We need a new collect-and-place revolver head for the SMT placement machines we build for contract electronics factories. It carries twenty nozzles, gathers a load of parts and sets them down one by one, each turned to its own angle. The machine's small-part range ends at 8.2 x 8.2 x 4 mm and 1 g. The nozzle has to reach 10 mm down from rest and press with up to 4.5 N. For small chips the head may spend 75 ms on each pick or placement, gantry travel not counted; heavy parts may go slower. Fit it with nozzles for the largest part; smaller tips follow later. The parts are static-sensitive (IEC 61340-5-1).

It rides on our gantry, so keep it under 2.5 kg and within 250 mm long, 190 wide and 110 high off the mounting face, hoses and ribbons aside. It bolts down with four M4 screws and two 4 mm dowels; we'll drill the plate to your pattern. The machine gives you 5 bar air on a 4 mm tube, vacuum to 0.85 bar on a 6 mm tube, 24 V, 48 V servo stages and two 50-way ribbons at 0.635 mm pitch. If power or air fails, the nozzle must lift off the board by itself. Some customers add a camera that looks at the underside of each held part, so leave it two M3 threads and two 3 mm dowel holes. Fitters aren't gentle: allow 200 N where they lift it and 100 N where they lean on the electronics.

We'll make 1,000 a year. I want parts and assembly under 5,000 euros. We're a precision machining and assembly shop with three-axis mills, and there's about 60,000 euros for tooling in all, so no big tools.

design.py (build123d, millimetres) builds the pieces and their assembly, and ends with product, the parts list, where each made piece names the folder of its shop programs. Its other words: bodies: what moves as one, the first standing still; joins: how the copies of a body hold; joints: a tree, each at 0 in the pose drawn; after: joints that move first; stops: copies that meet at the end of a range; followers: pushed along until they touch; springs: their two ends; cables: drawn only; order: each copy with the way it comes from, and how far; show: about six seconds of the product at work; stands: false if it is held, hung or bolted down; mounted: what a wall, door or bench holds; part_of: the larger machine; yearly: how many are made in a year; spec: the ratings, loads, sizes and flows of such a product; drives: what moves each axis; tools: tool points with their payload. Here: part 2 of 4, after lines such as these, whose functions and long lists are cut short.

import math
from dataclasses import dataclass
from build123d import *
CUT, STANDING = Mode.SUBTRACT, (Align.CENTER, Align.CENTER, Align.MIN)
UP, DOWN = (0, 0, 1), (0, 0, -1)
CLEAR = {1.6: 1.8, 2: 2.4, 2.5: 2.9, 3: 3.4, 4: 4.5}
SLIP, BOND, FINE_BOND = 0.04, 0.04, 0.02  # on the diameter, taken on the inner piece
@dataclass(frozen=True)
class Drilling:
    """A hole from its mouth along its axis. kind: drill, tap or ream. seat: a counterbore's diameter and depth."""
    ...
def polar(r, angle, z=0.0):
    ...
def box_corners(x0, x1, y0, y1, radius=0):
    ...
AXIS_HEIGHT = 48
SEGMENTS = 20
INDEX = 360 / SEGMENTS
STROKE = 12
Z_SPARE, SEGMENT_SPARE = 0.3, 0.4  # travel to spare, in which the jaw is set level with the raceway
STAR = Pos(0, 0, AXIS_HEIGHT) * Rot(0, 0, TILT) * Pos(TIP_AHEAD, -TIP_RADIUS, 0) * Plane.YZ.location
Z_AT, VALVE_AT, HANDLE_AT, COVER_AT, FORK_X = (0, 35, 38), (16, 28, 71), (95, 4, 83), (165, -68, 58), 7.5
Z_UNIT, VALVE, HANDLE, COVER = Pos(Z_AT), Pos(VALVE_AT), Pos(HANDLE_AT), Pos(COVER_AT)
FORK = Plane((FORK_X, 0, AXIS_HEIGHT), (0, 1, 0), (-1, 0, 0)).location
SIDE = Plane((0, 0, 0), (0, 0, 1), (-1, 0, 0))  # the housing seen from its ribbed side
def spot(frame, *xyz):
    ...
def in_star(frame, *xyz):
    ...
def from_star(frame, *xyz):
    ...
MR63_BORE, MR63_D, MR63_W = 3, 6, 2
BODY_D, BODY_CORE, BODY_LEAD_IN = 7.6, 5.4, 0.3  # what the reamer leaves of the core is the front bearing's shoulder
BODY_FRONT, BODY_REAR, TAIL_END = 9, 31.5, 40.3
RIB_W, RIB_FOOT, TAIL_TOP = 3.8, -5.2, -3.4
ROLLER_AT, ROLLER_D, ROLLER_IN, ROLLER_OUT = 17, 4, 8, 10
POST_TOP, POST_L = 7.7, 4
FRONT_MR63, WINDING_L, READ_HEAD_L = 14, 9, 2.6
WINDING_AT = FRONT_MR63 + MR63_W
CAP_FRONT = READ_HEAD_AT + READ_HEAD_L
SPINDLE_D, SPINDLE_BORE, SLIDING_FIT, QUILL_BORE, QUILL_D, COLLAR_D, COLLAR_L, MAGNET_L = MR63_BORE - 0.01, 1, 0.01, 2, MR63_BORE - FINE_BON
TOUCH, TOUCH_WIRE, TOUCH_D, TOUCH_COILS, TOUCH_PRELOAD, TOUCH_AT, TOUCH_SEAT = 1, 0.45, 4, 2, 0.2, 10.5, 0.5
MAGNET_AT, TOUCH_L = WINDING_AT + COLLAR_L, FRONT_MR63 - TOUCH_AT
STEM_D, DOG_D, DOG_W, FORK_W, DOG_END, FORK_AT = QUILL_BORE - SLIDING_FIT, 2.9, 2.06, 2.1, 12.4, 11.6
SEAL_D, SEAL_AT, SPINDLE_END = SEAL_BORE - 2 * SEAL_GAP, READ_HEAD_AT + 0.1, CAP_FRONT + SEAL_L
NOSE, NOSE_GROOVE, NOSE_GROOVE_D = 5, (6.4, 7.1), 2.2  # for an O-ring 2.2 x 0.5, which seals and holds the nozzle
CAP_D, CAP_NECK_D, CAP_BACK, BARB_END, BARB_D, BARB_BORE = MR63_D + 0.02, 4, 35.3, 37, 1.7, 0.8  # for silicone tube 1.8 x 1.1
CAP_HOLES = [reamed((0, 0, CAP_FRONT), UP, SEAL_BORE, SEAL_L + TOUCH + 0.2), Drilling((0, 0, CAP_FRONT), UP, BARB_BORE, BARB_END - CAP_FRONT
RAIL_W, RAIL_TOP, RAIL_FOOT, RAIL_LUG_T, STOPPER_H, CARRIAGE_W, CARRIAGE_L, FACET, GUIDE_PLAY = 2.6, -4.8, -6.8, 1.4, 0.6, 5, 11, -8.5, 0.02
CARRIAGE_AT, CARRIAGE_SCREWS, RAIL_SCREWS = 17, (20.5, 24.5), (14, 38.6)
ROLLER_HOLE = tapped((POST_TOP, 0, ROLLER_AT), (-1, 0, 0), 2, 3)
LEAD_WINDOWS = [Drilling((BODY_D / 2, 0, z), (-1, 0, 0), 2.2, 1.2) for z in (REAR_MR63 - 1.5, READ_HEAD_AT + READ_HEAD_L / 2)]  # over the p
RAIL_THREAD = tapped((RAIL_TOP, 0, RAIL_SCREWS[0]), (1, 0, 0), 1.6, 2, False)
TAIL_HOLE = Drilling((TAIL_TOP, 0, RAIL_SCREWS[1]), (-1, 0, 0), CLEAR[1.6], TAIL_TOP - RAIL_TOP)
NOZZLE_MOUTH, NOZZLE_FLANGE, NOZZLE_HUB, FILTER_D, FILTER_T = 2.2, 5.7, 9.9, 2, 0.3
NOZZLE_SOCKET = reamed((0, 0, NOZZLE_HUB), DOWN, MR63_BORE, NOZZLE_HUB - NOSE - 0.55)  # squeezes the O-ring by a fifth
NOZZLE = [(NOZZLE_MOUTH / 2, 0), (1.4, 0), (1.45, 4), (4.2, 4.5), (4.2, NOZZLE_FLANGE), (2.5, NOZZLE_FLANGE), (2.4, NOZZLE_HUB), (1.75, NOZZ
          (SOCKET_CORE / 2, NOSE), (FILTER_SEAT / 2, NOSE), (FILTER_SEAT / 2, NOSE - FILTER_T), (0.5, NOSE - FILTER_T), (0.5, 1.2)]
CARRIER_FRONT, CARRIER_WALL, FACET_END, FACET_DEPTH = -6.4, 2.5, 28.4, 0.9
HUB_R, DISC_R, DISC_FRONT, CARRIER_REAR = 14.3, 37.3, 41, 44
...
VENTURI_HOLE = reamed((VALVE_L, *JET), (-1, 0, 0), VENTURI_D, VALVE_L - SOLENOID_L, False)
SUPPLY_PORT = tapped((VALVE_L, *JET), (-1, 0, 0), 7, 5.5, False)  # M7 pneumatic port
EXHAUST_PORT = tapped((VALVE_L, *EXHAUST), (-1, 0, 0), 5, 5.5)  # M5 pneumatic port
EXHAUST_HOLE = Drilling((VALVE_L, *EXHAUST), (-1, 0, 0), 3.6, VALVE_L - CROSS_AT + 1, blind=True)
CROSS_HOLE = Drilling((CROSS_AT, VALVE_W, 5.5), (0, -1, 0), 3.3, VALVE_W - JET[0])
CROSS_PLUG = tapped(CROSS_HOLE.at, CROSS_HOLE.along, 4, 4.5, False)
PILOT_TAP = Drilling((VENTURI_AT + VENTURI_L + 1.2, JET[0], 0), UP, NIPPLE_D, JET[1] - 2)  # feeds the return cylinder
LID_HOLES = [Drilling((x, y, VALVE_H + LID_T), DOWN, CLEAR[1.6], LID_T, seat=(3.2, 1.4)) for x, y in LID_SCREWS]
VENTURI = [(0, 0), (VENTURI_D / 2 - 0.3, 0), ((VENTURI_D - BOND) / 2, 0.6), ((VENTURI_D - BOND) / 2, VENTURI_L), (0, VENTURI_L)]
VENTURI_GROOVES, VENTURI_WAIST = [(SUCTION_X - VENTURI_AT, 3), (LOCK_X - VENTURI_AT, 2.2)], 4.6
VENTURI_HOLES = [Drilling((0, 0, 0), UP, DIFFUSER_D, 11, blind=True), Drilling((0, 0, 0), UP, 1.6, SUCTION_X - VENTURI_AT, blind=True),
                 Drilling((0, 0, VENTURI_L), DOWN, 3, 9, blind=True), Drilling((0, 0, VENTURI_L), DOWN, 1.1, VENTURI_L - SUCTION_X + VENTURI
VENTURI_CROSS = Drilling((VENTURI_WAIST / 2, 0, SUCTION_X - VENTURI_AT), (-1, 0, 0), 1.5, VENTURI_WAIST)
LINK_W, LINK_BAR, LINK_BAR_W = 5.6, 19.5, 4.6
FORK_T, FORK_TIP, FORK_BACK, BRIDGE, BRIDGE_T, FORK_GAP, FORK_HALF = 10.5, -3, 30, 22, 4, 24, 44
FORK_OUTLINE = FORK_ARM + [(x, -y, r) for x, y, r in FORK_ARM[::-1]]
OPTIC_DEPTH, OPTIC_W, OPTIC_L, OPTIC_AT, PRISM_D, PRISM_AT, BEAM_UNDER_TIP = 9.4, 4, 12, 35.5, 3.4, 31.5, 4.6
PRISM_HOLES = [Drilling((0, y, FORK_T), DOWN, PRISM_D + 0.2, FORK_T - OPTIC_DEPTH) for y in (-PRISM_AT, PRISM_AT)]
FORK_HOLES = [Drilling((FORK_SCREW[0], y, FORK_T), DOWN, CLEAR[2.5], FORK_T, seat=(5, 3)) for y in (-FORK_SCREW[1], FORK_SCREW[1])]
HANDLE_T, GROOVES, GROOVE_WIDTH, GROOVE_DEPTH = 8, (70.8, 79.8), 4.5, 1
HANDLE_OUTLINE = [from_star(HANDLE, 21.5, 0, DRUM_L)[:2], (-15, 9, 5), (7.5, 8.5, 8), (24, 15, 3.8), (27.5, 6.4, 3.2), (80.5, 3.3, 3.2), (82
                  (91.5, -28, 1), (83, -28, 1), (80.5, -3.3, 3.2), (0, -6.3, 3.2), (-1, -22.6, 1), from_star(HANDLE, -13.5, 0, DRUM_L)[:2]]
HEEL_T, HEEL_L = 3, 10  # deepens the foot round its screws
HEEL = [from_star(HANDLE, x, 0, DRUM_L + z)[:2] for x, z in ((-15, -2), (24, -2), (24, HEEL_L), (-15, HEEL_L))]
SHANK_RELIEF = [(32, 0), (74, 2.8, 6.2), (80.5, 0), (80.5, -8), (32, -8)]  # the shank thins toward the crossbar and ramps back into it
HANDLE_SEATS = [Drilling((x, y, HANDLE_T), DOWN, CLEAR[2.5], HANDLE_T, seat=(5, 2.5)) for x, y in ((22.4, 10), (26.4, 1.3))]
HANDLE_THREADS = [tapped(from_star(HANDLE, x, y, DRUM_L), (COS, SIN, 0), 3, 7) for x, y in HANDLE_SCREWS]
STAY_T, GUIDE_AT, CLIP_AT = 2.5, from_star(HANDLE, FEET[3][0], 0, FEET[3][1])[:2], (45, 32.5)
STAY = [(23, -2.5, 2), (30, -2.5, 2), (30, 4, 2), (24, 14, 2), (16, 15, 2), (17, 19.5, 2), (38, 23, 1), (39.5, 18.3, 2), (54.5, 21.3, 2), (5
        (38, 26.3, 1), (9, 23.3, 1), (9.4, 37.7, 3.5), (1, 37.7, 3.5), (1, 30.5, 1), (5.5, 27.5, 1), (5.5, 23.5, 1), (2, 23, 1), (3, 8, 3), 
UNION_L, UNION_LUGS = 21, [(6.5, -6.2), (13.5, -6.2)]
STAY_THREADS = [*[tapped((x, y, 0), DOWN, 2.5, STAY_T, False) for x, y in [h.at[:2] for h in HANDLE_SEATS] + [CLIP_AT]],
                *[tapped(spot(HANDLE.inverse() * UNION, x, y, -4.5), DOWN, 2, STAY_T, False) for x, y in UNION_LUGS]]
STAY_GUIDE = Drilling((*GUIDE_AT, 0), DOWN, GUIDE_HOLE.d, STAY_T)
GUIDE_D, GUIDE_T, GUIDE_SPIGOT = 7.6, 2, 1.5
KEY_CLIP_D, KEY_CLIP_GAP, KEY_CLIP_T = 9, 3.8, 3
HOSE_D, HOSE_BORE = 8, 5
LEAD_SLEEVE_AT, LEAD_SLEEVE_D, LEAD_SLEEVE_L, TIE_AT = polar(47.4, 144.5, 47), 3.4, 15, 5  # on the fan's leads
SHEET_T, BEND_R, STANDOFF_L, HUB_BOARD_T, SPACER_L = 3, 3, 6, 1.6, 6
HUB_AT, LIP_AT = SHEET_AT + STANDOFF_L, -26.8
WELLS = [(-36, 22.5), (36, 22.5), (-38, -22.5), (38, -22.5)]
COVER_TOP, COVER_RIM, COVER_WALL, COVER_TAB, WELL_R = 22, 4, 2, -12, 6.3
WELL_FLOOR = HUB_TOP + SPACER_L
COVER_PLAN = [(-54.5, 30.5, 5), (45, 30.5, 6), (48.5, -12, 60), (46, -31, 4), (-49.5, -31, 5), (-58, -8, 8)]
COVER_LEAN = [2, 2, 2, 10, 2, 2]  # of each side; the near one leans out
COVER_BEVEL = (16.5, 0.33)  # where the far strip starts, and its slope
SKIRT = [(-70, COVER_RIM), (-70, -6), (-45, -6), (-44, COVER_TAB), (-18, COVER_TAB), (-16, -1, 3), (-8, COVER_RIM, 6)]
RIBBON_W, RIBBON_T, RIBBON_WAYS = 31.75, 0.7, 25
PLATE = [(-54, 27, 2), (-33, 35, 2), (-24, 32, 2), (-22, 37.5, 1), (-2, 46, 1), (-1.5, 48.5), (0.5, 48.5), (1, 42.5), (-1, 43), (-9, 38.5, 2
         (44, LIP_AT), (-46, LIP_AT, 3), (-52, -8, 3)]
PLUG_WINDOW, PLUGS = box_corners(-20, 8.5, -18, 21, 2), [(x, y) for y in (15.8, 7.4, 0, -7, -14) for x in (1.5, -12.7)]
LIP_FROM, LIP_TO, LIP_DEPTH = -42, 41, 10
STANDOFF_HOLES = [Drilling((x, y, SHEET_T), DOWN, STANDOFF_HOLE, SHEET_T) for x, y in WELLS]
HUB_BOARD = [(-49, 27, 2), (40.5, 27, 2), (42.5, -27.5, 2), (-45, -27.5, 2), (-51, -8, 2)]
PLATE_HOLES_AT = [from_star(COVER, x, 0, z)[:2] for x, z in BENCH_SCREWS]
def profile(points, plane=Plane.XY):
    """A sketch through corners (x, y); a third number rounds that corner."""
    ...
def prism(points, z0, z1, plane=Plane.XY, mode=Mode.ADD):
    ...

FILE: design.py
def upright(points, y0, y1, mode=Mode.ADD):
    """Corners (x, z), drawn from y0 to y1."""
    prism(points, -y1, -y0, Plane.XZ, mode)


def turned(points, mode=Mode.ADD):
    revolve(profile(points, Plane.XZ), Axis.Z, mode=mode)


def block(x0, x1, y0, y1, z0, z1, mode=Mode.ADD):
    with Locations((x0, y0, z0)):
        Box(x1 - x0, y1 - y0, z1 - z0, align=Align.MIN, mode=mode)


def rod(d, z0, z1, at=((0, 0),), mode=Mode.ADD, frame=Pos()):
    with Locations(*[frame * Pos(p[0], p[1], (z0 + z1) / 2) for p in at]):
        Cylinder(d / 2, z1 - z0, mode=mode)


def sector(r0, r1, a0, a1, z0, z1):
    with BuildSketch(Plane.XZ.rotated((0, 0, a0))) as sketch:
        with Locations((r0, z0)):
            Rectangle(r1 - r0, z1 - z0, align=Align.MIN)
    revolve(sketch.sketch, Axis.Z, a1 - a0)


def drill(holes):
    """Sinks the holes, with their counterbores and drill points."""
    cutters = []
    for hole in holes:
        r, tip, lead = hole.d / 2, hole.pilot / 2, -0.6
        steps = [(hole.seat[0] / 2, lead), (hole.seat[0] / 2, hole.seat[1]), (r, hole.seat[1])] if hole.seat[0] else [(r, lead)]
        if hole.blind:
            steps += [(r, hole.depth), (tip, hole.depth), (tip, hole.pilot_depth), (0, hole.pilot_depth + 0.6 * tip)]
        elif hole.d:
            steps += [(r, hole.depth + 0.2), (0, hole.depth + 0.2)]
        corners = list(dict.fromkeys([(0, lead), *steps]))
        cutter = Solid.revolve(Face(Wire.make_polygon([(x, 0, z) for x, z in corners])), 360, Axis.Z)
        cutters.append(Plane(hole.at, z_dir=hole.along).location * cutter)
    add(cutters, mode=CUT)


# ---------------------------------------------------------------- housing

def housing_casting(stock=0.0):
    """The investment casting; stock stands on the faces that are milled."""
    with BuildPart() as part:
        # ribbed wall
        block(-RIBS_OUT, -WEB, BASE_TOP, RIBS_TOP, 0, DRUM_L)
        prism([(16.5, BASE_TOP), (26.5, BASE_TOP), (26.5, -25, 3), (16.5, -25, 3)], RIBS_OUT, 52, SIDE)
        for pocket in POCKETS:
            prism([(*p, 0.8) if p[1] > BASE_TOP else p for p in pocket], WEB, 53, SIDE, CUT)
        prism(box_corners(18.5, 24.5, -42, -27, 0.8), 43, 53, SIDE, CUT)
        # its front wall is thicker behind the camera's seat
        block(2 - RIBS_OUT, -WEB, BASE_TOP - 1, -23, 0, CAMERA_WALL)
        # channel for the key of the front gantry screw
        prism(box_corners(KEYWAY_AT - 4.2, KEYWAY_AT + 4.2, -21, RIBS_TOP), RIBS_OUT, RIBS_OUT + 1.5, SIDE)
        block(-RIBS_OUT - 2, -DRUM_R - 0.3, -25, RIBS_TOP, KEYWAY_AT - KEY_CLIP_GAP / 2, KEYWAY_AT + KEY_CLIP_GAP / 2, CUT)
        # base and drum
        upright(BASE, -AXIS_HEIGHT - stock, BASE_TOP)
        block(-WEB, WEB, BASE_TOP, -38, 0, DRUM_L)
        rod(2 * DRUM_R, -stock, DRUM_L)
        with BuildSketch(Plane.XY.offset(WAIST_AT[0])):
            with BuildLine():
                ends = [polar(DRUM_R, a)[:2] for a in WAIST]
                ThreePointArc(ends[0], polar(DRUM_R - WAIST_DEPTH, sum(WAIST) / 2)[:2], ends[1])
                Polyline(ends[1], polar(DRUM_R + 15, sum(WAIST) / 2)[:2], ends[0])
            make_face()
        extrude(amount=WAIST_AT[1] - WAIST_AT[0], dir=UP, mode=CUT)
        # rear wall and bench
        prism([(DRUM_L, BASE_TOP), (BASE_END, BASE_TOP), (BASE_END, BENCH_TOP - BENCH_T), (BENCH[2], BENCH_TOP - BENCH_T), (BENCH[2] - 8, -10), (DRUM_L, -10)], 43, RIBS_OUT, SIDE)
        block(BENCH[0], BENCH[1], BENCH_TOP - BENCH_T, BENCH_TOP + stock, BENCH[2], BASE_END)
        block(-RIBS_OUT - 1.5, BENCH[1], BENCH_TOP - 9, BENCH_TOP - BENCH_T, BENCH[2], BASE_END)
        prism([(BENCH[0], BENCH_TOP - BENCH_T), (-RIBS_OUT, -20), (-RIBS_OUT, BENCH_TOP - BENCH_T)], 77, 80)
        # shelf of the Z unit with its gusset
        upright([(30, 2), (SHELF_OUT, 2, 5), (SHELF_OUT, DRUM_L, 2), (30, DRUM_L)], SHELF_TOP - SHELF_T, SHELF_TOP + stock)
        block(30, SHELF_IN, SHELF_TOP - 1, SHELF_TOP + CAST_STOCK, 2, DRUM_L)
        prism([(WEB, BASE_TOP), (50, BASE_TOP), (58, SHELF_TOP - SHELF_T), (WEB, SHELF_TOP - SHELF_T)], 31.5, 35)
        # bosses of the link, and the ribbed ledge between them
        for hole, reach in zip(LINK_THREADS, (3.2, 4)):
            x, _, z = hole.at
            upright([(18, z - 3.2), (x + reach, z - 3.2, 2.5), (x + reach, z + 3.2, 2.5), (18, z + 3.2)], 22, LINK_SEAT + stock)
        block(20, 40, 22, 25.5, 11, 44)
        for k in range(5):
            block(20, 37, 25, 33, 21 + 5 * k, 23 + 5 * k)
        # column through which the key reaches the gantry screw under the shelf
        upright([(36, GUIDE_LUG[2] - 4), (GUIDE_LUG[0] + 4, GUIDE_LUG[2] - 4, 3.5), (GUIDE_LUG[0] + 4, GUIDE_LUG[2] + 4, 3.5), (36, GUIDE_LUG[2] + 4)],
                SHELF_TOP - 1, GUIDE_LUG[1])
        # lugs of the sensor fork
        seat = dict.fromkeys(in_star(FORK, FORK_SCREW[0] + side * FORK_LUG[0], 0, out)[::2] for side, out in ((-1, 0), (-1, stock), (1, stock), (1, 0)))
        for y in (-FORK_SCREW[1], FORK_SCREW[1]):
            upright([(20, 0), (39, 0), (39, -4), *seat, (49, 7), (36, 12), (20, 12)], y - FORK_LUG[1], y + FORK_LUG[1])
        if stock:
            prism(CAMERA_PAD, -stock, 0)
            rod(79, DRUM_L, DRUM_L + stock)
            block(-14, 22, 30, 39, DRUM_L, DRUM_L + stock)
            block(-14, 14, 39, 42.5, DRUM_L, DRUM_L + stock)
        # star's room, with pads behind the fan and the screws that end there
        rod(2 * DRUM_BORE_R, -1 - stock, WALL_AT, mode=CUT)
        rod(SPIGOT_D - 2 * stock, WALL_AT, DRUM_L + 1 + stock, mode=CUT)
        sector(PAD_R, DRUM_BORE_R + 1, FAN_ANGLE - 24, FAN_ANGLE + 24, 11, WALL_AT + 1)
        sector(PAD_R - 0.5, DRUM_BORE_R + 1, 50, 68, 46.2, WALL_AT + 1)
        sector(PAD_R - 1.2, DRUM_BORE_R + 1, FAN_ANGLE + 20, 193, 46.6, WALL_AT + 1)
    return part.part


def make_housing():
    with BuildPart() as part:
        add(housing_casting())
        upright(BASE_WINDOW, -AXIS_HEIGHT - 1, BASE_TOP + 1, CUT)
        upright(WINDOW, WINDOW_FLOOR, DRUM_R + 1, CUT)
        upright(VENT, VENT_FLOOR, DRUM_R + 1, CUT)
        for seat in LINK_CUTS:
            upright(seat, LINK_SEAT, DRUM_R, CUT)
        turned([(0, DRUM_L - 0.4), (SPIGOT_D / 2, DRUM_L - 0.4), (SPIGOT_D / 2 + 0.4, DRUM_L), (0, DRUM_L)], CUT)
        rod(KEEPER_SEAT, 0, KEEPER_L + 0.5, mode=CUT)
        prism(FAN_POCKET, 0, 12, Plane(FAN), CUT)
        rod(FAN_BORE, -6, 1, mode=CUT, frame=FAN)
        prism(NOTCH, FORK_X - NOTCH_X, 0, Plane(STAR.inverse() * FORK), CUT)  # way of the jaw
        drill([*FOOT_HOLES, *GANTRY_DOWELS, *FRONT_HOLES, *MOTOR_THREADS, *HANDLE_CLEARANCE, *BRUSH_THREADS, BRUSH_LEAD, *GAUGE_THREADS, *LINK_THREADS,
               *SHELF_THREADS, *SHELF_DOWELS, GUIDE_HOLE, ZERO_HOLE, WALL_HOLE, *CLIP_THREADS, *BENCH_THREADS, *FAN_THREADS, *FORK_THREADS])
        drill([KEYHOLE])
        rod(FEED_HOLE.d, -2, FEED_HOLE.depth, mode=CUT, frame=Plane(FEED_HOLE.at, z_dir=FEED_HOLE.along).location)
    return part.part


FOOT_BUSH = [(CLEAR[4] / 2, -3.8), (3, -3.8), ((FOOT_HOLES[0].d - BOND) / 2, -3.3), ((FOOT_HOLES[0].d - BOND) / 2, 0), (4.5, 0), (4.5, 1), (4.2, 1.3), (CLEAR[4] / 2, 1.3)]


def make_foot_bush():
    with BuildPart() as part:
        turned(FOOT_BUSH)
    return part.part


def race_ring(outline):
    """A ring of the roller track, open for the jaw."""
    with BuildPart() as part:
        turned(outline)
        block(30, 50, -RACE_GAP / 2, RACE_GAP / 2, -RACE_T - 1, KEEPER_L + 1, CUT)
        drill(RACE_HOLES + RACE_PIN_HOLES)
    return part.part


def make_raceway():
    with BuildPart() as part:
        add(race_ring(RACEWAY))
        with Locations(*RACE_RAMPS):
            Box(*RAMP_SIZE, align=STANDING, mode=CUT)
    return part.part


def make_keeper_ring():
    return race_ring(KEEPER)


GUIDE_FIT = (GUIDE_HOLE.d - BOND) / 2
GUIDE_RING = [(KEY_BORE / 2, -GUIDE_SPIGOT), (GUIDE_FIT - 0.2, -GUIDE_SPIGOT), (GUIDE_FIT, 0.3 - GUIDE_SPIGOT), (GUIDE_FIT, 0), (GUIDE_D / 2, 0), (GUIDE_D / 2, GUIDE_T - 0.5),
              (GUIDE_D / 2 - 0.5, GUIDE_T), (KEY_BORE / 2, GUIDE_T)]


def make_guide_ring():
    with BuildPart() as part:
        turned(GUIDE_RING)
    return part.part


def make_guide_clip():
    with BuildPart() as part:
        with BuildSketch():
            Circle(KEY_CLIP_D / 2)
            with Locations((-4, 0)):
                SlotCenterToCenter(8, KEY_CLIP_GAP, mode=CUT)
            with Locations((-5.6, 0)):
                Rectangle(5, 10, mode=CUT)
        extrude(amount=KEY_CLIP_T)
    return part.part


# ---------------------------------------------------------------- star motor

def flange_outline():
    with BuildSketch() as sketch:
        Circle(MOTOR_R)
        for angle in EARS[:2]:
            SlotCenterToCenter(2 * EAR_R, EAR_D, rotation=angle)
        fillet(sketch.vertices().filter_by(lambda v: abs(math.hypot(v.X, v.Y) - MOTOR_R) < 0.01 and min(abs(v.X), abs(v.Y)) > 1), 3.2)
    return sketch.sketch


def make_motor_flange():
    with BuildPart() as part:
        turned(FLANGE_FRONT + FLANGE_BACK + FLANGE_BORE[1:-1])
        extrude(Pos(0, 0, NOSE_AT) * flange_outline(), FLANGE_END - NOSE_AT, mode=Mode.INTERSECT)
        drill([*EAR_HOLES, *TUBE_SCREW_HOLES, *KEEP_HOLES, *SPRING_HOLES, *RETAINER_THREADS])
    return part.part


def make_bearing_retainer():
    with BuildPart() as part:
        rod(44, 0, RETAINER_T)
        rod(24, 0, RETAINER_T, mode=CUT)
        rod(CLEAR[2.5], 0, RETAINER_T, [h.at for h in RETAINER_THREADS], CUT)
    return part.part


def make_motor_tube():
    with BuildPart() as part:
        turned(MOTOR_TUBE)
        drill(TUBE_HOLES)
    return part.part


def make_end_shield():
    with BuildPart() as part:
        turned(SHIELD_OUTSIDE + SHIELD_INSIDE)
        drill(SHIELD_HOLES)
    return part.part


def make_end_cap():
    with BuildPart() as part:
        turned([*CAP_OUTSIDE, (VACUUM_PORT / 2, CAP_REAR), *CAP_INSIDE[::-1]])  # M7 pneumatic port on the axis
        drill([*TIE_HOLES, CAP_TAP])
    return part.part


def make_star_shaft():
    with BuildPart() as part:
        turned(SHAFT)
        drill(SHAFT_HOLES)
    return part.part


def make_rotor_sleeve():
    with BuildPart() as part:
        turned(SLEEVE)
    return part.part


# ---------------------------------------------------------------- star

def make_star_carrier():
    with BuildPart() as part:
        turned(CARRIER_OUTSIDE + CARRIER_SOCKET + CARRIER_MOUTH[::-1])
        with Locations(*[facet * Pos(0, 0, FACET_END - 7) for facet in FACETS]):
            Box(2, CARRIAGE_W + GUIDE_PLAY, 16, align=(Align.MIN, Align.CENTER, Align.CENTER), mode=CUT)
        drill([*PORTS, *STAR_HOLES, *STAR_COVER_THREADS, INDEX_HOLE, RING_PIN, *DISC_HOLES, *[h for pair in FACET_HOLES for h in pair]])
        drill(NIPPLE_HOLES)
    return part.part


def vacuum_gallery():
    with BuildSketch(Plane.XY.offset(RING_AT)) as sketch:
        Circle(PORT_R + CHANNEL_W / 2)
        Circle(PORT_R - CHANNEL_W / 2, mode=CUT)
        with PolarLocations(PORT_R / 2, len(STAR_SCREWS), STAR_SCREWS[0]):
            Rectangle(PORT_R, CHANNEL_W)
    return sketch.sketch


def make_vacuum_ring():
    with BuildPart() as part:
        rod(VACUUM_RING_D, RING_AT, SEAT_FLOOR)
        rod(VACUUM_BORE, RING_AT, SEAT_FLOOR, mode=CUT)
        extrude(vacuum_gallery(), CHANNEL_DEPTH, mode=CUT)
        drill(VACUUM_RING_HOLES)
    return part.part


def make_star_cover():
    with BuildPart() as part:
        turned(STAR_COVER)
        drill(STAR_COVER_HOLES)
    return part.part


def make_distributor_disc():
    with BuildPart() as part:
        turned(box_corners(PLATE_IN, PLATE_OUT, CARRIER_REAR, PLATE_REAR))
        for hole in PLATE_HOLES:
            drill([hole])
    return part.part


def make_board_bracket():
    with BuildPart() as part:
        with BuildSketch():
            Circle(BRACKET_OUT)
            Circle(BRACKET_IN, mode=CUT)
            with Locations(*[polar(POST_R, a) for a in POSTS[:2]]):
                Circle(2.3)
                Circle(1.1, mode=CUT)
            with PolarLocations(BOARD_R + BOARD_T / 2, SEGMENTS):
                Rectangle(*BOARD_SLOT, mode=CUT)
            with Locations(Rot(0, 0, INDEX / 2) * Pos(0, 0.2)):
                Rectangle(100, 50, align=(Align.CENTER, Align.MIN), mode=Mode.INTERSECT)
        extrude(amount=BRACKET_T)
    return part.part


def make_motherboard():
    with BuildPart() as part:
        with BuildSketch():
            Circle(DISC_R)
            Circle(MOTHER_BORE / 2, mode=CUT)
            with Locations(*[polar(POST_R, a) for a in POSTS]):
                Circle(1.1, mode=CUT)
        extrude(amount=BOARD_T)
    return part.part


DRIVE_BOARD = [(x, side * y) for side in (-1, 1) for x, y in
               ((-BOARD_L / 2 - TONGUE_L, TONGUE_W / 2), (-BOARD_L / 2, TONGUE_W / 2), (-BOARD_L / 2, BOARD_W / 2), (TAB_AT, BOARD_W / 2), (TAB_AT, TAB_W / 2), (TAB_AT + TAB_L, TAB_W / 2))[::-side]]
ROUTER_D = 1  # it runs on past the root of tongue and tab, so that both enter their slots to the shoulder


def make_drive_board():
    with BuildPart() as part:
        prism(DRIVE_BOARD, 0, BOARD_T)
        rod(ROUTER_D, 0, BOARD_T, [(x, side * (w + ROUTER_D) / 2) for x, w in ((-BOARD_L / 2, TONGUE_W), (TAB_AT, TAB_W)) for side in (-1, 1)], CUT)
    return part.part


# ---------------------------------------------------------------- segment

def segment_section():
    with BuildSketch() as sketch:
        Circle(BODY_D / 2)
        with Locations((RIB_FOOT, 0)):
            Rectangle(POST_TOP - RIB_FOOT, RIB_W, align=(Align.MIN, Align.CENTER))
        Circle(BODY_CORE / 2, mode=CUT)
    return sketch.sketch

def make_segment_body():
    with BuildPart() as part:
        extrude(Pos(0, 0, BODY_FRONT) * segment_section(), TAIL_END - BODY_FRONT)
        block(BODY_D / 2, POST_TOP, -5, 5, BODY_FRONT, ROLLER_AT - POST_L / 2, CUT)
        block(BODY_D / 2, POST_TOP, -5, 5, ROLLER_AT + POST_L / 2, TAIL_END, CUT)
        block(TAIL_TOP, POST_TOP, -5, 5, BODY_REAR, TAIL_END, CUT)
        block(RIB_FOOT, RAIL_TOP, -(RAIL_W + GUIDE_PLAY) / 2, (RAIL_W + GUIDE_PLAY) / 2, BODY_FRONT, TAIL_END, CUT)
        turned([(0, FRONT_MR63), (MR63_D / 2, FRONT_MR63), (MR63_D / 2, BODY_REAR - BODY_LEAD_IN), (MR63_D / 2 + BODY_LEAD_IN, BODY_REAR), (0, BODY_REAR)], CUT)
        drill([ROLLER_HOLE, *LEAD_WINDOWS, RAIL_THREAD, TAIL_HOLE])
    return part.part


SPINDLE = [(SPINDLE_BORE / 2, NOSE), (SPINDLE_D / 2 - 0.3, NOSE), (SPINDLE_D / 2, NOSE + 0.9), (SPINDLE_D / 2, TOUCH_AT - TOUCH_SEAT), (TOUCH_D / 2, TOUCH_AT - TOUCH_SEAT),
           (TOUCH_D / 2, TOUCH_AT), (DOG_D / 2, TOUCH_AT), (DOG_D / 2, DOG_END), (STEM_D / 2, DOG_END), (STEM_D / 2, SEAL_AT), (SEAL_D / 2, SEAL_AT), (SEAL_D / 2, SPINDLE_END - 0.3),
           (SEAL_D / 2 - 0.15, SPINDLE_END), (SPINDLE_BORE / 2, SPINDLE_END)]


def make_nozzle_shaft():
    with BuildPart() as part:
        turned(SPINDLE)
        turned(box_corners(NOSE_GROOVE_D / 2, SPINDLE_D, *NOSE_GROOVE), CUT)
        for side in (-1, 1):
            block(-DOG_D, DOG_D, *sorted((side * DOG_W / 2, side * DOG_D)), TOUCH_AT, DOG_END, CUT)
    return part.part


QUILL = [(QUILL_BORE / 2, FORK_AT), (QUILL_D / 2 - 0.1, FORK_AT), (QUILL_D / 2, FORK_AT + 0.3), (QUILL_D / 2, WINDING_AT), (COLLAR_D / 2, WINDING_AT), (COLLAR_D / 2, MAGNET_AT),
         (QUILL_D / 2, MAGNET_AT), (QUILL_D / 2, SEAL_AT - 0.3), (QUILL_D / 2 - 0.1, SEAL_AT), (QUILL_BORE / 2, SEAL_AT)]


def make_spindle_sleeve():
    with BuildPart() as part:
        turned(QUILL)
        block(-QUILL_D, QUILL_D, -FORK_W / 2, FORK_W / 2, FORK_AT, DOG_END + TOUCH, CUT)
    return part.part


def nozzle_moulding():
    with BuildPart() as part:
        turned(NOZZLE)
    return part.part


def make_nozzle():
    with BuildPart() as part:
        add(nozzle_moulding())
        rod(NOZZLE_SOCKET.d, NOZZLE_HUB - NOZZLE_SOCKET.depth, NOZZLE_HUB, mode=CUT)
    return part.part


SEGMENT_CAP = [(0, CAP_FRONT), (CAP_D / 2 - 0.1, CAP_FRONT), (CAP_D / 2, CAP_FRONT + 0.3), (CAP_D / 2, BODY_REAR + 0.5), (CAP_NECK_D / 2, BODY_REAR + 0.5), (CAP_NECK_D / 2, CAP_BACK),
               (BARB_D / 2, CAP_BACK), (BARB_D / 2, BARB_END - 0.8), (BARB_D / 2 - 0.13, BARB_END), (0, BARB_END)]
BARB_NECK = (CAP_BACK, CAP_BACK + 0.8, BARB_D / 2 - 0.13)


def make_segment_cap():
    with BuildPart() as part:
        turned(SEGMENT_CAP)
        turned(box_corners(BARB_NECK[2], BARB_D, *BARB_NECK[:2]), CUT)
        for hole in CAP_HOLES:
            drill([hole])
    return part.part


def make_touch_down_spring():
    return make_ring(TOUCH_D - 2 * TOUCH_WIRE, TOUCH_D, TOUCH_L)


# ---------------------------------------------------------------- Z unit

def make_z_frame():
    with BuildPart() as part:
        prism(Z_FRAME, -Z_FLOOR, 0)
        prism(Z_BLOCK, 0, Z_BLOCK_TOP)
        prism(Z_WALL, 0, Z_WALL_TOP)
        drill([*Z_FRAME_HOLES, Z_LEAD, Z_CLIP_THREAD])
    return part.part


def make_z_slide():
    with BuildPart() as part:
        prism(SLIDE, SLIDE_UNDER, SLIDE_TOP)
        prism(SLIDE_LUG, SLIDE_TOP, SLIDE_LUG_TOP)
        drill(SLIDE_HOLES)
    return part.part


def make_jaw():
    with BuildPart() as part:
        prism(JAW, JAW_UNDER, JAW_UNDER + JAW_W)
        block(10, 25, JAW_STEP, 5, JAW_UNDER, SLIDE_TOP, CUT)
        with Locations(*LIP_RAMPS):
            Box(*LIP_SIZE, align=STANDING, mode=CUT)
        drill(JAW_HOLES + JAW_PIN_HOLES + JAW_THREADS)
    return part.part


def make_jaw_plate():
    with BuildPart() as part:
        prism(box_corners(JAW_TIP, JAW_PLATE_END, -JAW_W / 2, JAW_W / 2, 0.3), 0, JAW_PLATE_T)
        rod(CLEAR[1.6], 0, JAW_PLATE_T, [(h.at[1], 0) for h in JAW_THREADS], CUT)
    return part.part


# ---------------------------------------------------------------- valve, sensor, handle

def make_valve_body():
    with BuildPart() as part:
        prism(VALVE_OUTLINE, 0, VALVE_H)
        prism(VALVE_POCKET, VALVE_POCKET_FLOOR, VALVE_H, mode=CUT)
        for holes in (VALVE_TOP_HOLES, [SOLENOID_HOLE, SUPPLY_PORT, EXHAUST_PORT, CROSS_PLUG, PILOT_TAP], [VENTURI_HOLE, EXHAUST_HOLE], [CROSS_HOLE]):
            drill(holes)
    return part.part


def make_valve_lid():
    with BuildPart() as part:
        prism(LID, VALVE_H, VALVE_H + LID_T)
        prism(LID_RECESS, VALVE_H, VALVE_H + LID_RECESS_DEPTH, mode=CUT)
        drill(LID_HOLES)
    return part.part


def make_venturi():
    with BuildPart() as part:
        turned(VENTURI)
        for z, width in VENTURI_GROOVES:
            turned(box_corners(VENTURI_WAIST / 2, VENTURI_D, z - width / 2, z + width / 2), CUT)
        for hole in (*VENTURI_HOLES, VENTURI_CROSS):
            drill([hole])
    return part.part


def make_link_bracket():
    with BuildPart() as part:
        with BuildSketch(Plane.XY):
            ends = [(Vector(a) - Vector(LINK_FEET[0]), Vector(b) - Vector(LINK_FEET[0])) for a, b in zip(LINK_FEET, LINK_HEADS)]
            for foot, head in ends:
                SlotCenterPoint((foot + head) / 2, head, LINK_W)
            with Locations((1.5, LINK_BAR - LINK_FEET[0][1])):
                Rectangle(ends[1][0].X, LINK_BAR_W, align=(Align.MIN, Align.CENTER))
            with Locations(*[p for pair in ends for p in pair]):
                Circle(CLEAR[2.5] / 2, mode=CUT)
        extrude(amount=LINK_T)
    return part.part


def optic_section(y, play=0.0):
    with BuildSketch() as sketch:
        with Locations((0, y)):
            SlotOverall(OPTIC_L + play, OPTIC_W + play, rotation=90)
    return sketch.sketch


OPTIC_POCKETS = [optic_section(y, 0.1) for y in (-OPTIC_AT, OPTIC_AT)]


def make_sensor_fork():
    with BuildPart() as part:
        prism(FORK_OUTLINE, 0, FORK_T)
        block(FORK_TIP, FORK_BACK, -FORK_GAP, FORK_GAP, 0, FORK_T - BRIDGE_T, CUT)
        for pocket in OPTIC_POCKETS:
            extrude(pocket, OPTIC_DEPTH, mode=CUT)
        drill(FORK_HOLES + PRISM_HOLES)
    return part.part


def make_sensor_cap():
    with BuildPart() as part:
        rod(GAUGE_CAP_D, 0, GAUGE_CAP_H)
        for hole in (*GAUGE_CAP_HOLES, GAUGE_TAP_HOLE):
            drill([hole])
    return part.part


def handle_groove(at):
    return [from_star(HANDLE, x, 0, at + z * GROOVE_WIDTH / 2)[:2] for x, z in ((-14, -1), (24, -1), (24, 1), (-14, 1))]


def make_handle():
    with BuildPart() as part:
        prism(HANDLE_OUTLINE, -HEEL_T, 0)
        prism(HEEL, -HEEL_T, 0, mode=Mode.INTERSECT)
        prism(HANDLE_OUTLINE, 0, HANDLE_T)
        upright(SHANK_RELIEF, -10, 10, CUT)
        for at in GROOVES:
            prism(handle_groove(at), HANDLE_T - GROOVE_DEPTH, HANDLE_T, mode=CUT)
        drill([*HANDLE_SEATS, *HANDLE_THREADS])
    return part.part


def make_fitting_bracket():
    with BuildPart() as part:
        prism(STAY, -STAY_T, 0)
        drill([*STAY_THREADS, STAY_GUIDE])
    return part.part


# ---------------------------------------------------------------- boards, carrier and cover

def make_sensor_board():
    with BuildPart() as part:
        prism(box_corners(-GAUGE_L / 2, GAUGE_L / 2, -GAUGE_W / 2, GAUGE_W / 2, 2), 0, BOARD_T)
        rod(2.2, 0, BOARD_T, [(-GAUGE_PITCH / 2, 0), (GAUGE_PITCH / 2, 0)], CUT)
    return part.part


def make_distributor_board():
    with BuildPart() as part:
        prism(HUB_BOARD, 0, HUB_BOARD_T)
        rod(3.2, 0, HUB_BOARD_T, WELLS, CUT)
    return part.part


def make_board_carrier():
    with BuildPart() as part:
        prism(PLATE, 0, SHEET_T)
        with BuildSketch(Plane.YZ.offset(LIP_FROM)):
            with Locations((LIP_AT, -BEND_R)):
                Circle(BEND_R + SHEET_T)
                Circle(BEND_R, mode=CUT)
                Rectangle(12, 12, align=(Align.MAX, Align.MIN), mode=Mode.INTERSECT)
            with Locations((LIP_AT - BEND_R, -BEND_R)):
                Rectangle(SHEET_T, LIP_DEPTH - BEND_R, align=Align.MAX)
        extrude(amount=LIP_TO - LIP_FROM)
        prism(PLUG_WINDOW, 0, SHEET_T, mode=CUT)
        drill(STANDOFF_HOLES)
        rod(CLEAR[3], 0, SHEET_T, PLATE_HOLES_AT, CUT)
    return part.part


def cover_section(z, inset):
    """The cover's outline at a height: each side leans out below the top, and lies inset within the skin."""
    sides = []
    for a, b, lean in zip(COVER_PLAN, COVER_PLAN[1:] + COVER_PLAN[:1], COVER_LEAN):
        normal = Vector(a[1] - b[1], b[0] - a[0]).normalized()
        sides.append((normal, normal.dot(Vector(a[:2])) + (COVER_TOP - z) * math.tan(math.radians(lean)) - inset))
    corners = []
    for (m, p), (n, q), corner in zip(sides[-1:] + sides[:-1], sides, COVER_PLAN):
        cross = m.X * n.Y - m.Y * n.X
        corners.append(((p * n.Y - q * m.Y) / cross, (q * m.X - p * n.X) / cross, corner[2] - inset))
    return profile(corners, Plane.XY.offset(z))


def cover_body(inset=0.0, bottom=COVER_TAB):
    with BuildPart() as part:
        loft([cover_section(bottom, inset), cover_section(COVER_TOP - inset, inset)], ruled=True)
        start, slope = COVER_BEVEL
        prism([(start - 10, COVER_TOP - inset + 10 * slope), (start + 30, COVER_TOP - inset - 30 * slope), (start + 30, 40)], -80, 80, Plane.YZ, CUT)
        if not inset:
            fillet(part.edges().filter_by(lambda e: e.bounding_box().min.Z > 15 and not (abs(e.center().Y - start) < 0.1 and e.length > 50)), 1.2)
    return part.part


def cover_wells():
    with BuildPart() as part:
        with Locations(*[(x, y, WELL_FLOOR + COVER_WALL) for x, y in WELLS]):
            Cone(WELL_R - 0.3, WELL_R + 0.05, 10, align=(Align.CENTER, Align.CENTER, Align.MIN))
        rod(CLEAR[3], WELL_FLOOR, WELL_FLOOR + COVER_WALL, WELLS)
    return part.part


def make_cover():
    with BuildPart() as room:
        add(cover_body(COVER_WALL, COVER_TAB - 1))
        for x, y in WELLS:
            with BuildSketch(Plane.XY.offset(WELL_FLOOR)) as boss:
                with Locations((x, y + math.copysign(6, y))):
                    SlotCenterToCenter(12, 2 * (WELL_R + 1.5), rotation=90)
                with Locations((x + 8, y)):
                    SlotCenterToCenter(16, 2 * (WELL_R + 1.5), mode=Mode.ADD if x > 0 else Mode.PRIVATE)
            extrude(amount=10, taper=-2, mode=CUT)
    with BuildPart() as part:
        add(cover_body())
        add(room.part, mode=CUT)
        add(cover_wells(), mode=CUT)
        # the rim, with a skirt on the near left and a notch for the ribbons
        prism([(-8, -20), (-6, COVER_RIM), (60, COVER_RIM), (60, -20)], -80, 80, Plane.YZ, CUT)
        upright([*SKIRT[1:], (70, COVER_RIM), (70, -20), (-70, -20)], -60, 0, CUT)
        prism([(-20, 0), (-19.5, WELL_FLOOR), (17, WELL_FLOOR), (17.5, 0)], 35, 60, Plane.YZ, CUT)
    return part.part


# ---------------------------------------------------------------- bought: fasteners and bearings

CAP_HEAD = {1.6: (3, 1.5), 2: (3.8, 1.5), 2.5: (4.5, 2), 3: (5.5, 2.5)}  # across, key


def socket(key, top, depth):
    with BuildSketch(Plane.XY.offset(top)) as sketch:
        RegularPolygon(key / 2, 6, major_radius=False)
    extrude(sketch.sketch, -depth, mode=CUT)


def shank(m, length):
    return [(0, -length), (0.38 * m, -length), (m / 2, 0.12 * m - length)]


def make_cap_screw(m, length):
    with BuildPart() as part:
        r = CAP_HEAD[m][0] / 2
        turned([*shank(m, length), (m / 2, 0), (r, 0), (r, 0.9 * m), (0.92 * r, m), (0, m)])
        socket(CAP_HEAD[m][1], m, 0.55 * m)
    return part.part


def make_button_screw(m, length):
    with BuildPart() as part:
        r = 0.95 * m
        turned([*shank(m, length), (m / 2, 0), (r, 0), (r, 0.08 * m), (0.8 * r, 0.33 * m), (0.4 * r, 0.55 * m), (0, 0.55 * m)])
        socket(0.62 * m, 0.55 * m, 0.33 * m)
    return part.part


def make_low_head_screw():
    with BuildPart() as part:
        turned([*shank(2, 8), (1, 0), (1.75, 0), (1.75, 0.6), (0, 0.6)])
        socket(1.3, 0.6, 0.9)
    return part.part


def make_sunk_screw(m, length):
    with BuildPart() as part:
        turned([*shank(m, length), (m / 2, -0.62 * m), (1.12 * m, 0), (0, 0)])
        socket(0.65 * m, 0, 0.44 * m)
    return part.part


def make_set_screw(m, length):
    with BuildPart() as part:
        turned([*shank(m, length), (m / 2, 0), (0, 0)])
        socket(m / 2, 0, 0.39 * m)
    return part.part


def make_thumb_screw():
    with BuildPart() as part:
        turned([*shank(3, 5), (1.5, 0), (4.75, 0), (4.75, 2.6, 1), (0, 3.2)])
        block(-5, 5, -0.4, 0.4, 2, 3.2, CUT)  # for a driver, as fingers don't reach into the wells
    return part.part


def make_dowel(d, length):
    with BuildPart() as part:
        turned([(0, 0), (0.4 * d, 0), (d / 2, 0.1 * d), (d / 2, length - 0.1 * d), (0.4 * d, length), (0, length)])
    return part.part


def make_ring(bore, outside, length, bevel_in=0.0, bevel_out=0.0):
    with BuildPart() as part:
        rod(outside, 0, length)
        rod(bore, 0, length, mode=CUT)
        for d, bevel in ((bore, bevel_in), (outside, bevel_out)):
            if bevel:
                chamfer(part.edges().filter_by(GeomType.CIRCLE).filter_by(lambda e: abs(2 * e.radius - d) < 0.001), bevel)
    return part.part


def make_spacer(m, flats, length, stud, thread):
    with BuildPart() as part:
        with BuildSketch():
            RegularPolygon(flats / 2, 6, major_radius=False)
        extrude(amount=length)
        rod(m, -stud, 0)
        rod(m, length - thread, length, mode=CUT)
    return part.part


def make_o_ring(bore, cord):
    with BuildPart() as part:
        Torus((bore + cord) / 2, cord / 2)
    return part.part


def make_grommet(hole, bore, length):
    with BuildPart() as part:
        r = (hole.d - BOND) / 2
        turned([(bore / 2, -length), (r - 0.3, -length), (r, 0.5 - length), (r, 0), (r + 0.7, 0), (r + 0.7, 0.8, 0.4), (bore / 2, 0.8)])
    return part.part


def make_stop_pad():
    with BuildPart() as part:
        turned([(0, -PAD_T), (2.1, -PAD_T), (2.5, 0), (0, 0)])
    return part.part


SPRING_WIRE, SPRING_FREE, SPRING_D, SPRING_L = 0.35, 6, 3, NOSE_AT + SPRING_HOLES[0].seat[1] - PLATE_REAR


def make_disc_spring():
    return make_ring(SPRING_D - 2 * SPRING_WIRE, SPRING_D, SPRING_L)


# ---------------------------------------------------------------- bought: drives, guides and encoders

def make_star_stator():
    with BuildPart() as part:
        r = (STATOR_D - BOND) / 2
        turned([(15.5, 0), (r - 0.3, 0), (r, 0.3), (r, STATOR_L - 4), (23.5, STATOR_L - 4), (23.5, STATOR_L, 2), (17, STATOR_L, 2), (17, STATOR_L - 4), (15.5, STATOR_L - 4)])
    return part.part


def make_locknut():
    with BuildPart() as part:
        turned([(7.5, 0), (10.5, 0), (12.5, 1.15), (12.5, 5), (7.5, 5)])
        with PolarLocations(12.5, 4):
            Box(4, 4, 12, mode=CUT)
    return part.part


def make_star_code_disc():
    with BuildPart() as part:
        turned([(6.3, 0), (20, 0), (20, 0.8), (9, 0.8), (9, 5), (6 + BOND / 2, 5), (6 + BOND / 2, 0.3)])
    return part.part


def make_star_read_head():
    with BuildPart() as part:
        sector(15, 25.3, READER_SCREWS[0] - 8, READER_SCREWS[1] + 8, 0, 2.5)
        sector(15, 25.3, READER_SCREWS[0] + 9, READER_SCREWS[1] - 9, 2.5, 5.3)
        rod(2.2, 0, 2.5, [polar(READER_R, a) for a in READER_SCREWS], CUT)
    return part.part


def make_shaft_seal():
    with BuildPart() as part:
        # open toward the motor, so that the air outside presses its lip on the shaft
        turned([(SEAL_SEAT / 2 + 0.1, 0), (SEAL_SEAT / 2 + 0.1, SEAL_T - 0.5), (SEAL_SEAT / 2 - 0.3, SEAL_T), (4.5, SEAL_T), (3.85, 1.4), (3.85, 1.1), (4.8, 0.6), (5.2, 2.8), (6, 2.8), (6, 0)])
    return part.part


def make_slip_ring():
    with BuildPart() as part:
        turned(box_corners(17.2, 34, 0, SLIP_T))
        for k in range(7):
            turned(box_corners(23.2 + 1.6 * k, 23.6 + 1.6 * k, SLIP_T - 0.3, SLIP_T), CUT)
        with Locations(*[polar(SLIP_SCREW_R, a, SLIP_T) for a in SLIP_SCREWS]):
            CounterSinkHole(1.05, 2.25, counter_sink_angle=90)
        rod(2.05, 0, SLIP_T, [polar(SLIP_SCREW_R, SLIP_PIN)], CUT)
    return part.part


BRUSH_EAR = 1.7


def make_brush_block():
    with BuildPart() as part:
        sector(23, 35, BRUSH_ANGLE - BRUSH_SPREAD - 6, BRUSH_ANGLE + BRUSH_SPREAD + 6, WALL_AT - BRUSH_EAR, WALL_AT)
        sector(23, 35, BRUSH_ANGLE - 10, BRUSH_ANGLE + 10, CARRIER_REAR + SLIP_T + 1, WALL_AT)
        for k in range(6):
            sector(24.1 + 1.6 * k, 24.7 + 1.6 * k, BRUSH_ANGLE - 5, BRUSH_ANGLE + 5, CARRIER_REAR + SLIP_T, WALL_AT - 1)
        rod(2.2, WALL_AT - BRUSH_EAR, WALL_AT, [h.at for h in BRUSH_THREADS], CUT)
    return part.part


def make_board_socket():
    with BuildPart() as part:
        block(TAB_AT, TAB_AT + SOCKET_H, -SOCKET_W / 2, SOCKET_W / 2, -1.3, BOARD_T + 1)
        with BuildSketch(Plane.YZ.offset(TAB_AT)) as slot:
            with Locations((0, BOARD_T / 2)):
                Rectangle(TAB_W + 0.1, BOARD_T)
        extrude(slot.sketch, TAB_L + 0.1, mode=CUT)
        chamfer(part.faces().sort_by(Axis.X)[0].inner_wires()[0].edges(), 0.4)
    return part.part


def make_segment_rail():
    with BuildPart() as part:
        front, rear = CARRIAGE_AT - SEGMENT_SPARE, CARRIAGE_AT + CARRIAGE_L + STROKE + SEGMENT_SPARE
        lug, stopper = RAIL_TOP - RAIL_LUG_T, RAIL_FOOT - STOPPER_H
        upright([(RAIL_TOP, RAIL_SCREWS[0] - 2), (RAIL_TOP, rear + 1), (stopper, rear + 1), (stopper, rear), (RAIL_FOOT, rear), (RAIL_FOOT, front), (stopper, front), (stopper, front - 1),
                 (lug, front - 1), (lug, RAIL_SCREWS[0] - 2)], -RAIL_W / 2, RAIL_W / 2)
        for side in (-1, 1):  # ball tracks
            block(RAIL_FOOT + 0.4, RAIL_FOOT + 1.1, side * RAIL_W / 2 - 0.3, side * RAIL_W / 2 + 0.3, front, rear, CUT)
        for d, z in zip((CLEAR[1.6], 1.6), RAIL_SCREWS):
            rod(d, -RAIL_TOP, -RAIL_FOOT, [(z, 0)], CUT, SIDE.location)
    return part.part


def make_segment_carriage():
    with BuildPart() as part:
        w = RAIL_W / 2 + 0.03
        half = [(RAIL_FOOT - 0.03, w), (RAIL_FOOT + 0.43, w), (RAIL_FOOT + 0.43, w - 0.3), (RAIL_FOOT + 1.07, w - 0.3), (RAIL_FOOT + 1.07, w), (RIB_FOOT - 0.2, w),
                (RIB_FOOT - 0.2, CARRIAGE_W / 2), (FACET, CARRIAGE_W / 2)]
        prism(half + [(x, -y) for x, y in half[::-1]], CARRIAGE_AT, CARRIAGE_AT + CARRIAGE_L)
        rod(1.6, -RAIL_FOOT, -FACET, [(z, 0) for z in CARRIAGE_SCREWS], CUT, SIDE.location)
    return part.part


def make_cam_roller():
    with BuildPart() as part:
        collar, top = ROLLER_IN - POST_TOP, ROLLER_OUT - POST_TOP
        turned([*shank(2, 2.4), (1, 0), (1.5, 0), (1.5, collar), (ROLLER_D / 2, collar), (ROLLER_D / 2, top), (0, top)])
        socket(1.3, top, 1)
    return part.part


def make_z_rail():
    with BuildPart() as part:
        block(*Z_RAIL, -2.5, 2.5, 0, Z_RAIL_H)
        for side in (-1, 1):
            block(*Z_RAIL, side * 2.5 - 0.4, side * 2.5 + 0.4, 2, 3, CUT)
        drill([Drilling((x, 0, Z_RAIL_H), DOWN, CLEAR[2], Z_RAIL_H, seat=Z_RAIL_SEAT) for x in (*Z_RAIL_SCREWS, sum(Z_RAIL_SCREWS) / 2)])
    return part.part


def make_z_carriage():
    with BuildPart() as part:
        half = [(2.53, 3.63), (2.53, 2.97), (2.13, 2.97), (2.13, 2.03), (2.53, 2.03), (2.53, 1.5), (6, 1.5), (6, SLIDE_UNDER)]
        prism(half + [(-y, z) for y, z in half[::-1]], Z_CARRIAGE_AT - 8, Z_CARRIAGE_AT + 8, Plane.YZ)
        rod(2, SLIDE_UNDER - Z_CARRIAGE_THREAD, SLIDE_UNDER, [h.at for h in SLIDE_SEATS], CUT)
    return part.part


def make_z_magnets():
    with BuildPart() as part:
        block(17, 61, 12, 29, 0, YOKE_TOP)
        block(17, 61, 12, 24.4, SLIDE_UNDER, SLIDE_TOP, CUT)
        rod(2.2, 0, YOKE_TOP, YOKE_SCREWS, CUT)
    return part.part


COIL_TOP = SLIDE_TOP + 2.5


def make_z_coil():
    with BuildPart() as part:
        prism([(10.05, 6.5), (24, 6.5), (24, 9.5), (11.6, 9.5), (11.6, COIL_TOP), (10.05, COIL_TOP)], 32, 58.5, Plane.YZ)
        block(42.2, 58.5, 3.5, 10.05, SLIDE_TOP, COIL_TOP)
        rod(2.2, SLIDE_TOP, COIL_TOP, COIL_SCREWS, CUT)
    return part.part


def make_z_scale():
    with BuildPart() as part:
        block(42, 59, 6.5, 9.8, SLIDE_UNDER - 0.3, SLIDE_UNDER)
    return part.part


def make_z_read_head():
    with BuildPart() as part:
        block(36, 50, 6.5, 11.5, 0, 1.5)
        block(40, 46, 6.5, 11.5, 1.5, 5)
        rod(CLEAR[1.6], 0, 1.5, Z_READER_SCREWS, CUT)
    return part.part


ROD_FRAME = Plane((0, *ROD_AT), z_dir=(1, 0, 0)).location


def make_return_cylinder():
    with BuildPart() as part:
        prism(box_corners(5, 21, Z_BLOCK_TOP, Z_BLOCK_TOP + CYLINDER_H, 0.8), 0, CYLINDER_L, Plane.YZ)
        rod(6, 4.98, SLIDE_LUG[0][0] - 17.98, mode=CUT, frame=ROD_FRAME)
        rod(3.05, 19, CYLINDER_L, mode=CUT, frame=ROD_FRAME)
        drill([Drilling((x, y, Z_BLOCK_TOP + CYLINDER_H), DOWN, 2.2, CYLINDER_H, seat=(4, 3)) for x, y in CYLINDER_SCREWS])
    return part.part


def make_return_rod():
    with BuildPart() as part:
        tip = SLIDE_LUG[0][0]
        rod(5.95, tip - 21, tip - 18, frame=ROD_FRAME)
        rod(3, tip - 18, tip, frame=ROD_FRAME)
    return part.part


# ---------------------------------------------------------------- bought: air, optics, fan and ribbons

def make_nipple(d=NIPPLE_D - BOND, length=1.5):
    with BuildPart() as part:
        bore, barb = BARB_BORE / 2, BARB_D / 2
        turned([(bore, -length), (0.85, -length), (d / 2, 0.3 - length), (d / 2, 0), (1.4, 0), (1.4, 0.6), (barb - 0.1, 0.6), (barb - 0.1, 2), (barb, 2), (barb - 0.2, 3.6), (bore, 3.6)])
    return part.part

def make_disc_nipple():
    with BuildPart() as part:
        add(make_nipple(NIPPLE_D, DISC_NIPPLE_L))
        for side in (-1, 1):  # spanner flats
            block(-2, 2, *sorted((side * 1.25, side * 2)), 0, 1, CUT)
    return part.part


def make_elbow():
    with BuildPart() as part:
        rod(NIPPLE_D - BOND, -3, 0)
        block(-2, 2, -2, 2, 0, 5)
        barbs = Plane((0, 0, 3), z_dir=(1, 0, 0)).location
        rod(BARB_D, -4.5, 4.5, frame=barbs)
        rod(1.3, -3, 3.6, mode=CUT)
        rod(1.1, -4.5, 4.5, mode=CUT, frame=barbs)
    return part.part


def make_push_in(m, outside, length, tube):
    with BuildPart() as part:
        turned([(0.35 * tube, -4), (m / 2, -4), (m / 2, 0), (outside / 2, 0), (outside / 2, length), (tube / 2 + 0.6, length), (tube / 2 + 0.6, length - 1.5),
                (tube / 2, length - 1.5), (tube / 2, 0.5), (0.35 * tube, 0.5)])
    return part.part


def make_collet(tube):
    with BuildPart() as part:
        r = tube / 2
        turned([(r + 0.05, -1.5), (r + 0.6, -1.5), (r + 0.6, 0.6), (r + 2.1, 0.6), (r + 2.1, 1.5), (r + 1.6, 2), (r + 0.05, 2)])
    return part.part


UNION_AXIS = Plane.YZ.location


def make_union():
    with BuildPart() as part:
        rod(8.4, 2, UNION_L - 2, frame=UNION_AXIS)
        prism(box_corners(4.3, UNION_L - 5.3, -8.3, 2, 2), -4.5, -2.5)
        rod(4, 2, UNION_L - 2, mode=CUT, frame=UNION_AXIS)
        for start in (2, UNION_L - 3.5):
            rod(5.2, start, start + 1.5, mode=CUT, frame=UNION_AXIS)
        rod(2.2, -4.5, -2.5, UNION_LUGS, CUT)
    return part.part


def make_hose_spigot():
    with BuildPart() as part:
        turned([(1.6, -4), (2.5, -4), (2.5, 0), (3.6, 0), (3.6, 1.5), (HOSE_BORE / 2 + 0.2, 1.5), (HOSE_BORE / 2 + 0.2, 8), (2.1, 9.5), (1.6, 9.5)])
    return part.part


def make_hose():
    with BuildPart() as part:
        with BuildLine(Plane.XY) as path:
            Line((0, 0), (90, 0))
            TangentArc((90, 0), (130, -3), tangent=(1, 0))
            TangentArc((130, -3), (171.5, -5.3), tangent=path.edges()[-1] % 1)
        with BuildSketch(Plane.YZ):
            Circle(HOSE_D / 2)
            Circle(HOSE_BORE / 2, mode=CUT)
        sweep(path=path.wire())
    return part.part


HOSE_IN_HANDLE = spot(HANDLE.inverse() * VALVE, 0, *EXHAUST)[1:]


def make_hose_clip():
    with BuildPart() as part:
        y, z = HOSE_IN_HANDLE
        with BuildSketch(Plane.YZ.offset(CLIP_AT[0] - 3)):
            with Locations((y, z)):
                Circle(HOSE_D / 2 + 0.8)
            Polygon((CLIP_AT[1] - 3, -STAY_T), (CLIP_AT[1] - 3, -STAY_T - 1.6), (y - 4, -STAY_T - 1.6), (y - 3, z), (y, z), (y, -STAY_T), align=None)
            with Locations((y, z)):
                Circle(HOSE_D / 2, mode=CUT)
        extrude(amount=6)
        rod(CLEAR[2.5], -STAY_T - 2, 0, [CLIP_AT], CUT)
    return part.part


def make_solenoid():
    with BuildPart() as part:
        rod(SOLENOID_D - BOND, 0, SOLENOID_L)
        rod(PLUNGER_D + SLIP, PLUNGER_AT, SOLENOID_L, mode=CUT)
    return part.part


def make_plunger():
    with BuildPart() as part:
        rod(PLUNGER_D, PLUNGER_AT, VENTURI_AT - PLUNGER_STROKE)
    return part.part


def make_optic():
    with BuildPart() as part:
        beam = FORK_X + BEAM_UNDER_TIP
        extrude(optic_section(OPTIC_AT), OPTIC_DEPTH)
        rod(PRISM_D, OPTIC_DEPTH, beam + 1, [(0, PRISM_AT)])
        rod(1.2, -0.3, 0.3, mode=CUT, frame=Plane((0, PRISM_AT - PRISM_D / 2, beam), z_dir=(0, 1, 0)).location)
    return part.part


def make_pressure_sensor():
    with BuildPart() as part:
        block(-CAN_W / 2, CAN_W / 2, -CAN_W / 2, CAN_W / 2, 0, 0.65)
        rod(3, 0.65, CAN_H)
        turned(box_corners(1, 2, CAN_SEAL_AT - 0.55, CAN_SEAL_AT + 0.55), CUT)
        rod(1.4, CAN_H - 0.5, CAN_H, mode=CUT)
    return part.part


def make_lead_clip():
    """Its screw stands on the origin; the leads run along y."""
    with BuildPart() as part:
        r = CLIP_D / 2
        with BuildSketch(Plane.XZ.offset(-CLIP_W / 2)):
            with Locations((CLIP_REACH, r + 1)):
                Circle(r + 1)
            with Locations((-3, 0)):
                Rectangle(CLIP_REACH + 3, CLIP_FOOT, align=Align.MIN)
            with Locations((CLIP_REACH, r + 1)):
                Circle(r, mode=CUT)
                Rectangle(1.2, CLIP_D, align=(Align.CENTER, Align.MIN), mode=CUT)
        extrude(amount=CLIP_W)
        rod(CLEAR[2.5], 0, CLIP_FOOT, mode=CUT)
    return part.part


def make_cable_tie():
    with BuildPart() as part:
        rod(LEAD_SLEEVE_D + 1.2, 0, 1.8)
        block(-1.2, 1.2, LEAD_SLEEVE_D / 2, LEAD_SLEEVE_D / 2 + 2.4, -0.4, 2.2)
        rod(LEAD_SLEEVE_D, -1, 3, mode=CUT)
    return part.part


def make_fan():
    with BuildPart() as part:
        half = FAN_SIZE / 2
        prism(box_corners(-half, half, -half, half, 2.5), 0, FAN_T)
        rod(FAN_BORE + 0.4, 0, FAN_T, mode=CUT)
        rod(CLEAR[2.5], 0, FAN_T, FAN_CORNERS, CUT)
        rod(14, 0, FAN_T - 0.4)
        with PolarLocations(10.5, 4, 45):
            Box(8.5, 1.6, 0.9, align=(Align.CENTER, Align.CENTER, Align.MIN))
        with Locations(*[Rot(0, 0, k * 360 / 9) * Pos(10.1, 0, 3.3) * Rot(40, 0, 0) for k in range(9)]):
            Box(7, 5.6, 0.5)
    return part.part


WIRE_D = 1


def make_fan_guard():
    with BuildPart() as part:
        with Locations((0, 0, 1.3 * WIRE_D)):
            Torus(11, WIRE_D / 2)
            Torus(6, WIRE_D / 2)
        for x, y in FAN_CORNERS:
            rod(CLEAR[2.5] + 2 * WIRE_D, 0, WIRE_D, [(x, y)])
        for side in (-1, 1):
            with BuildLine(Plane.XY.offset(WIRE_D / 2)) as path:
                FilletPolyline((-10.6, side * 10.7), (0, side * 0.4), (10.6, side * 10.7), radius=2.5)
            with BuildSketch(Plane(path.wire() @ 0, z_dir=path.wire() % 0)):
                Circle(WIRE_D / 2 - 0.02)
            sweep(path=path.wire())
        rod(CLEAR[2.5], 0, WIRE_D, FAN_CORNERS, CUT)
    return part.part


HEADER_H, SHROUD_H, PLUG_W, PLUG_L = 2.5, 3.4, 4.4, RIBBON_W + 1.2
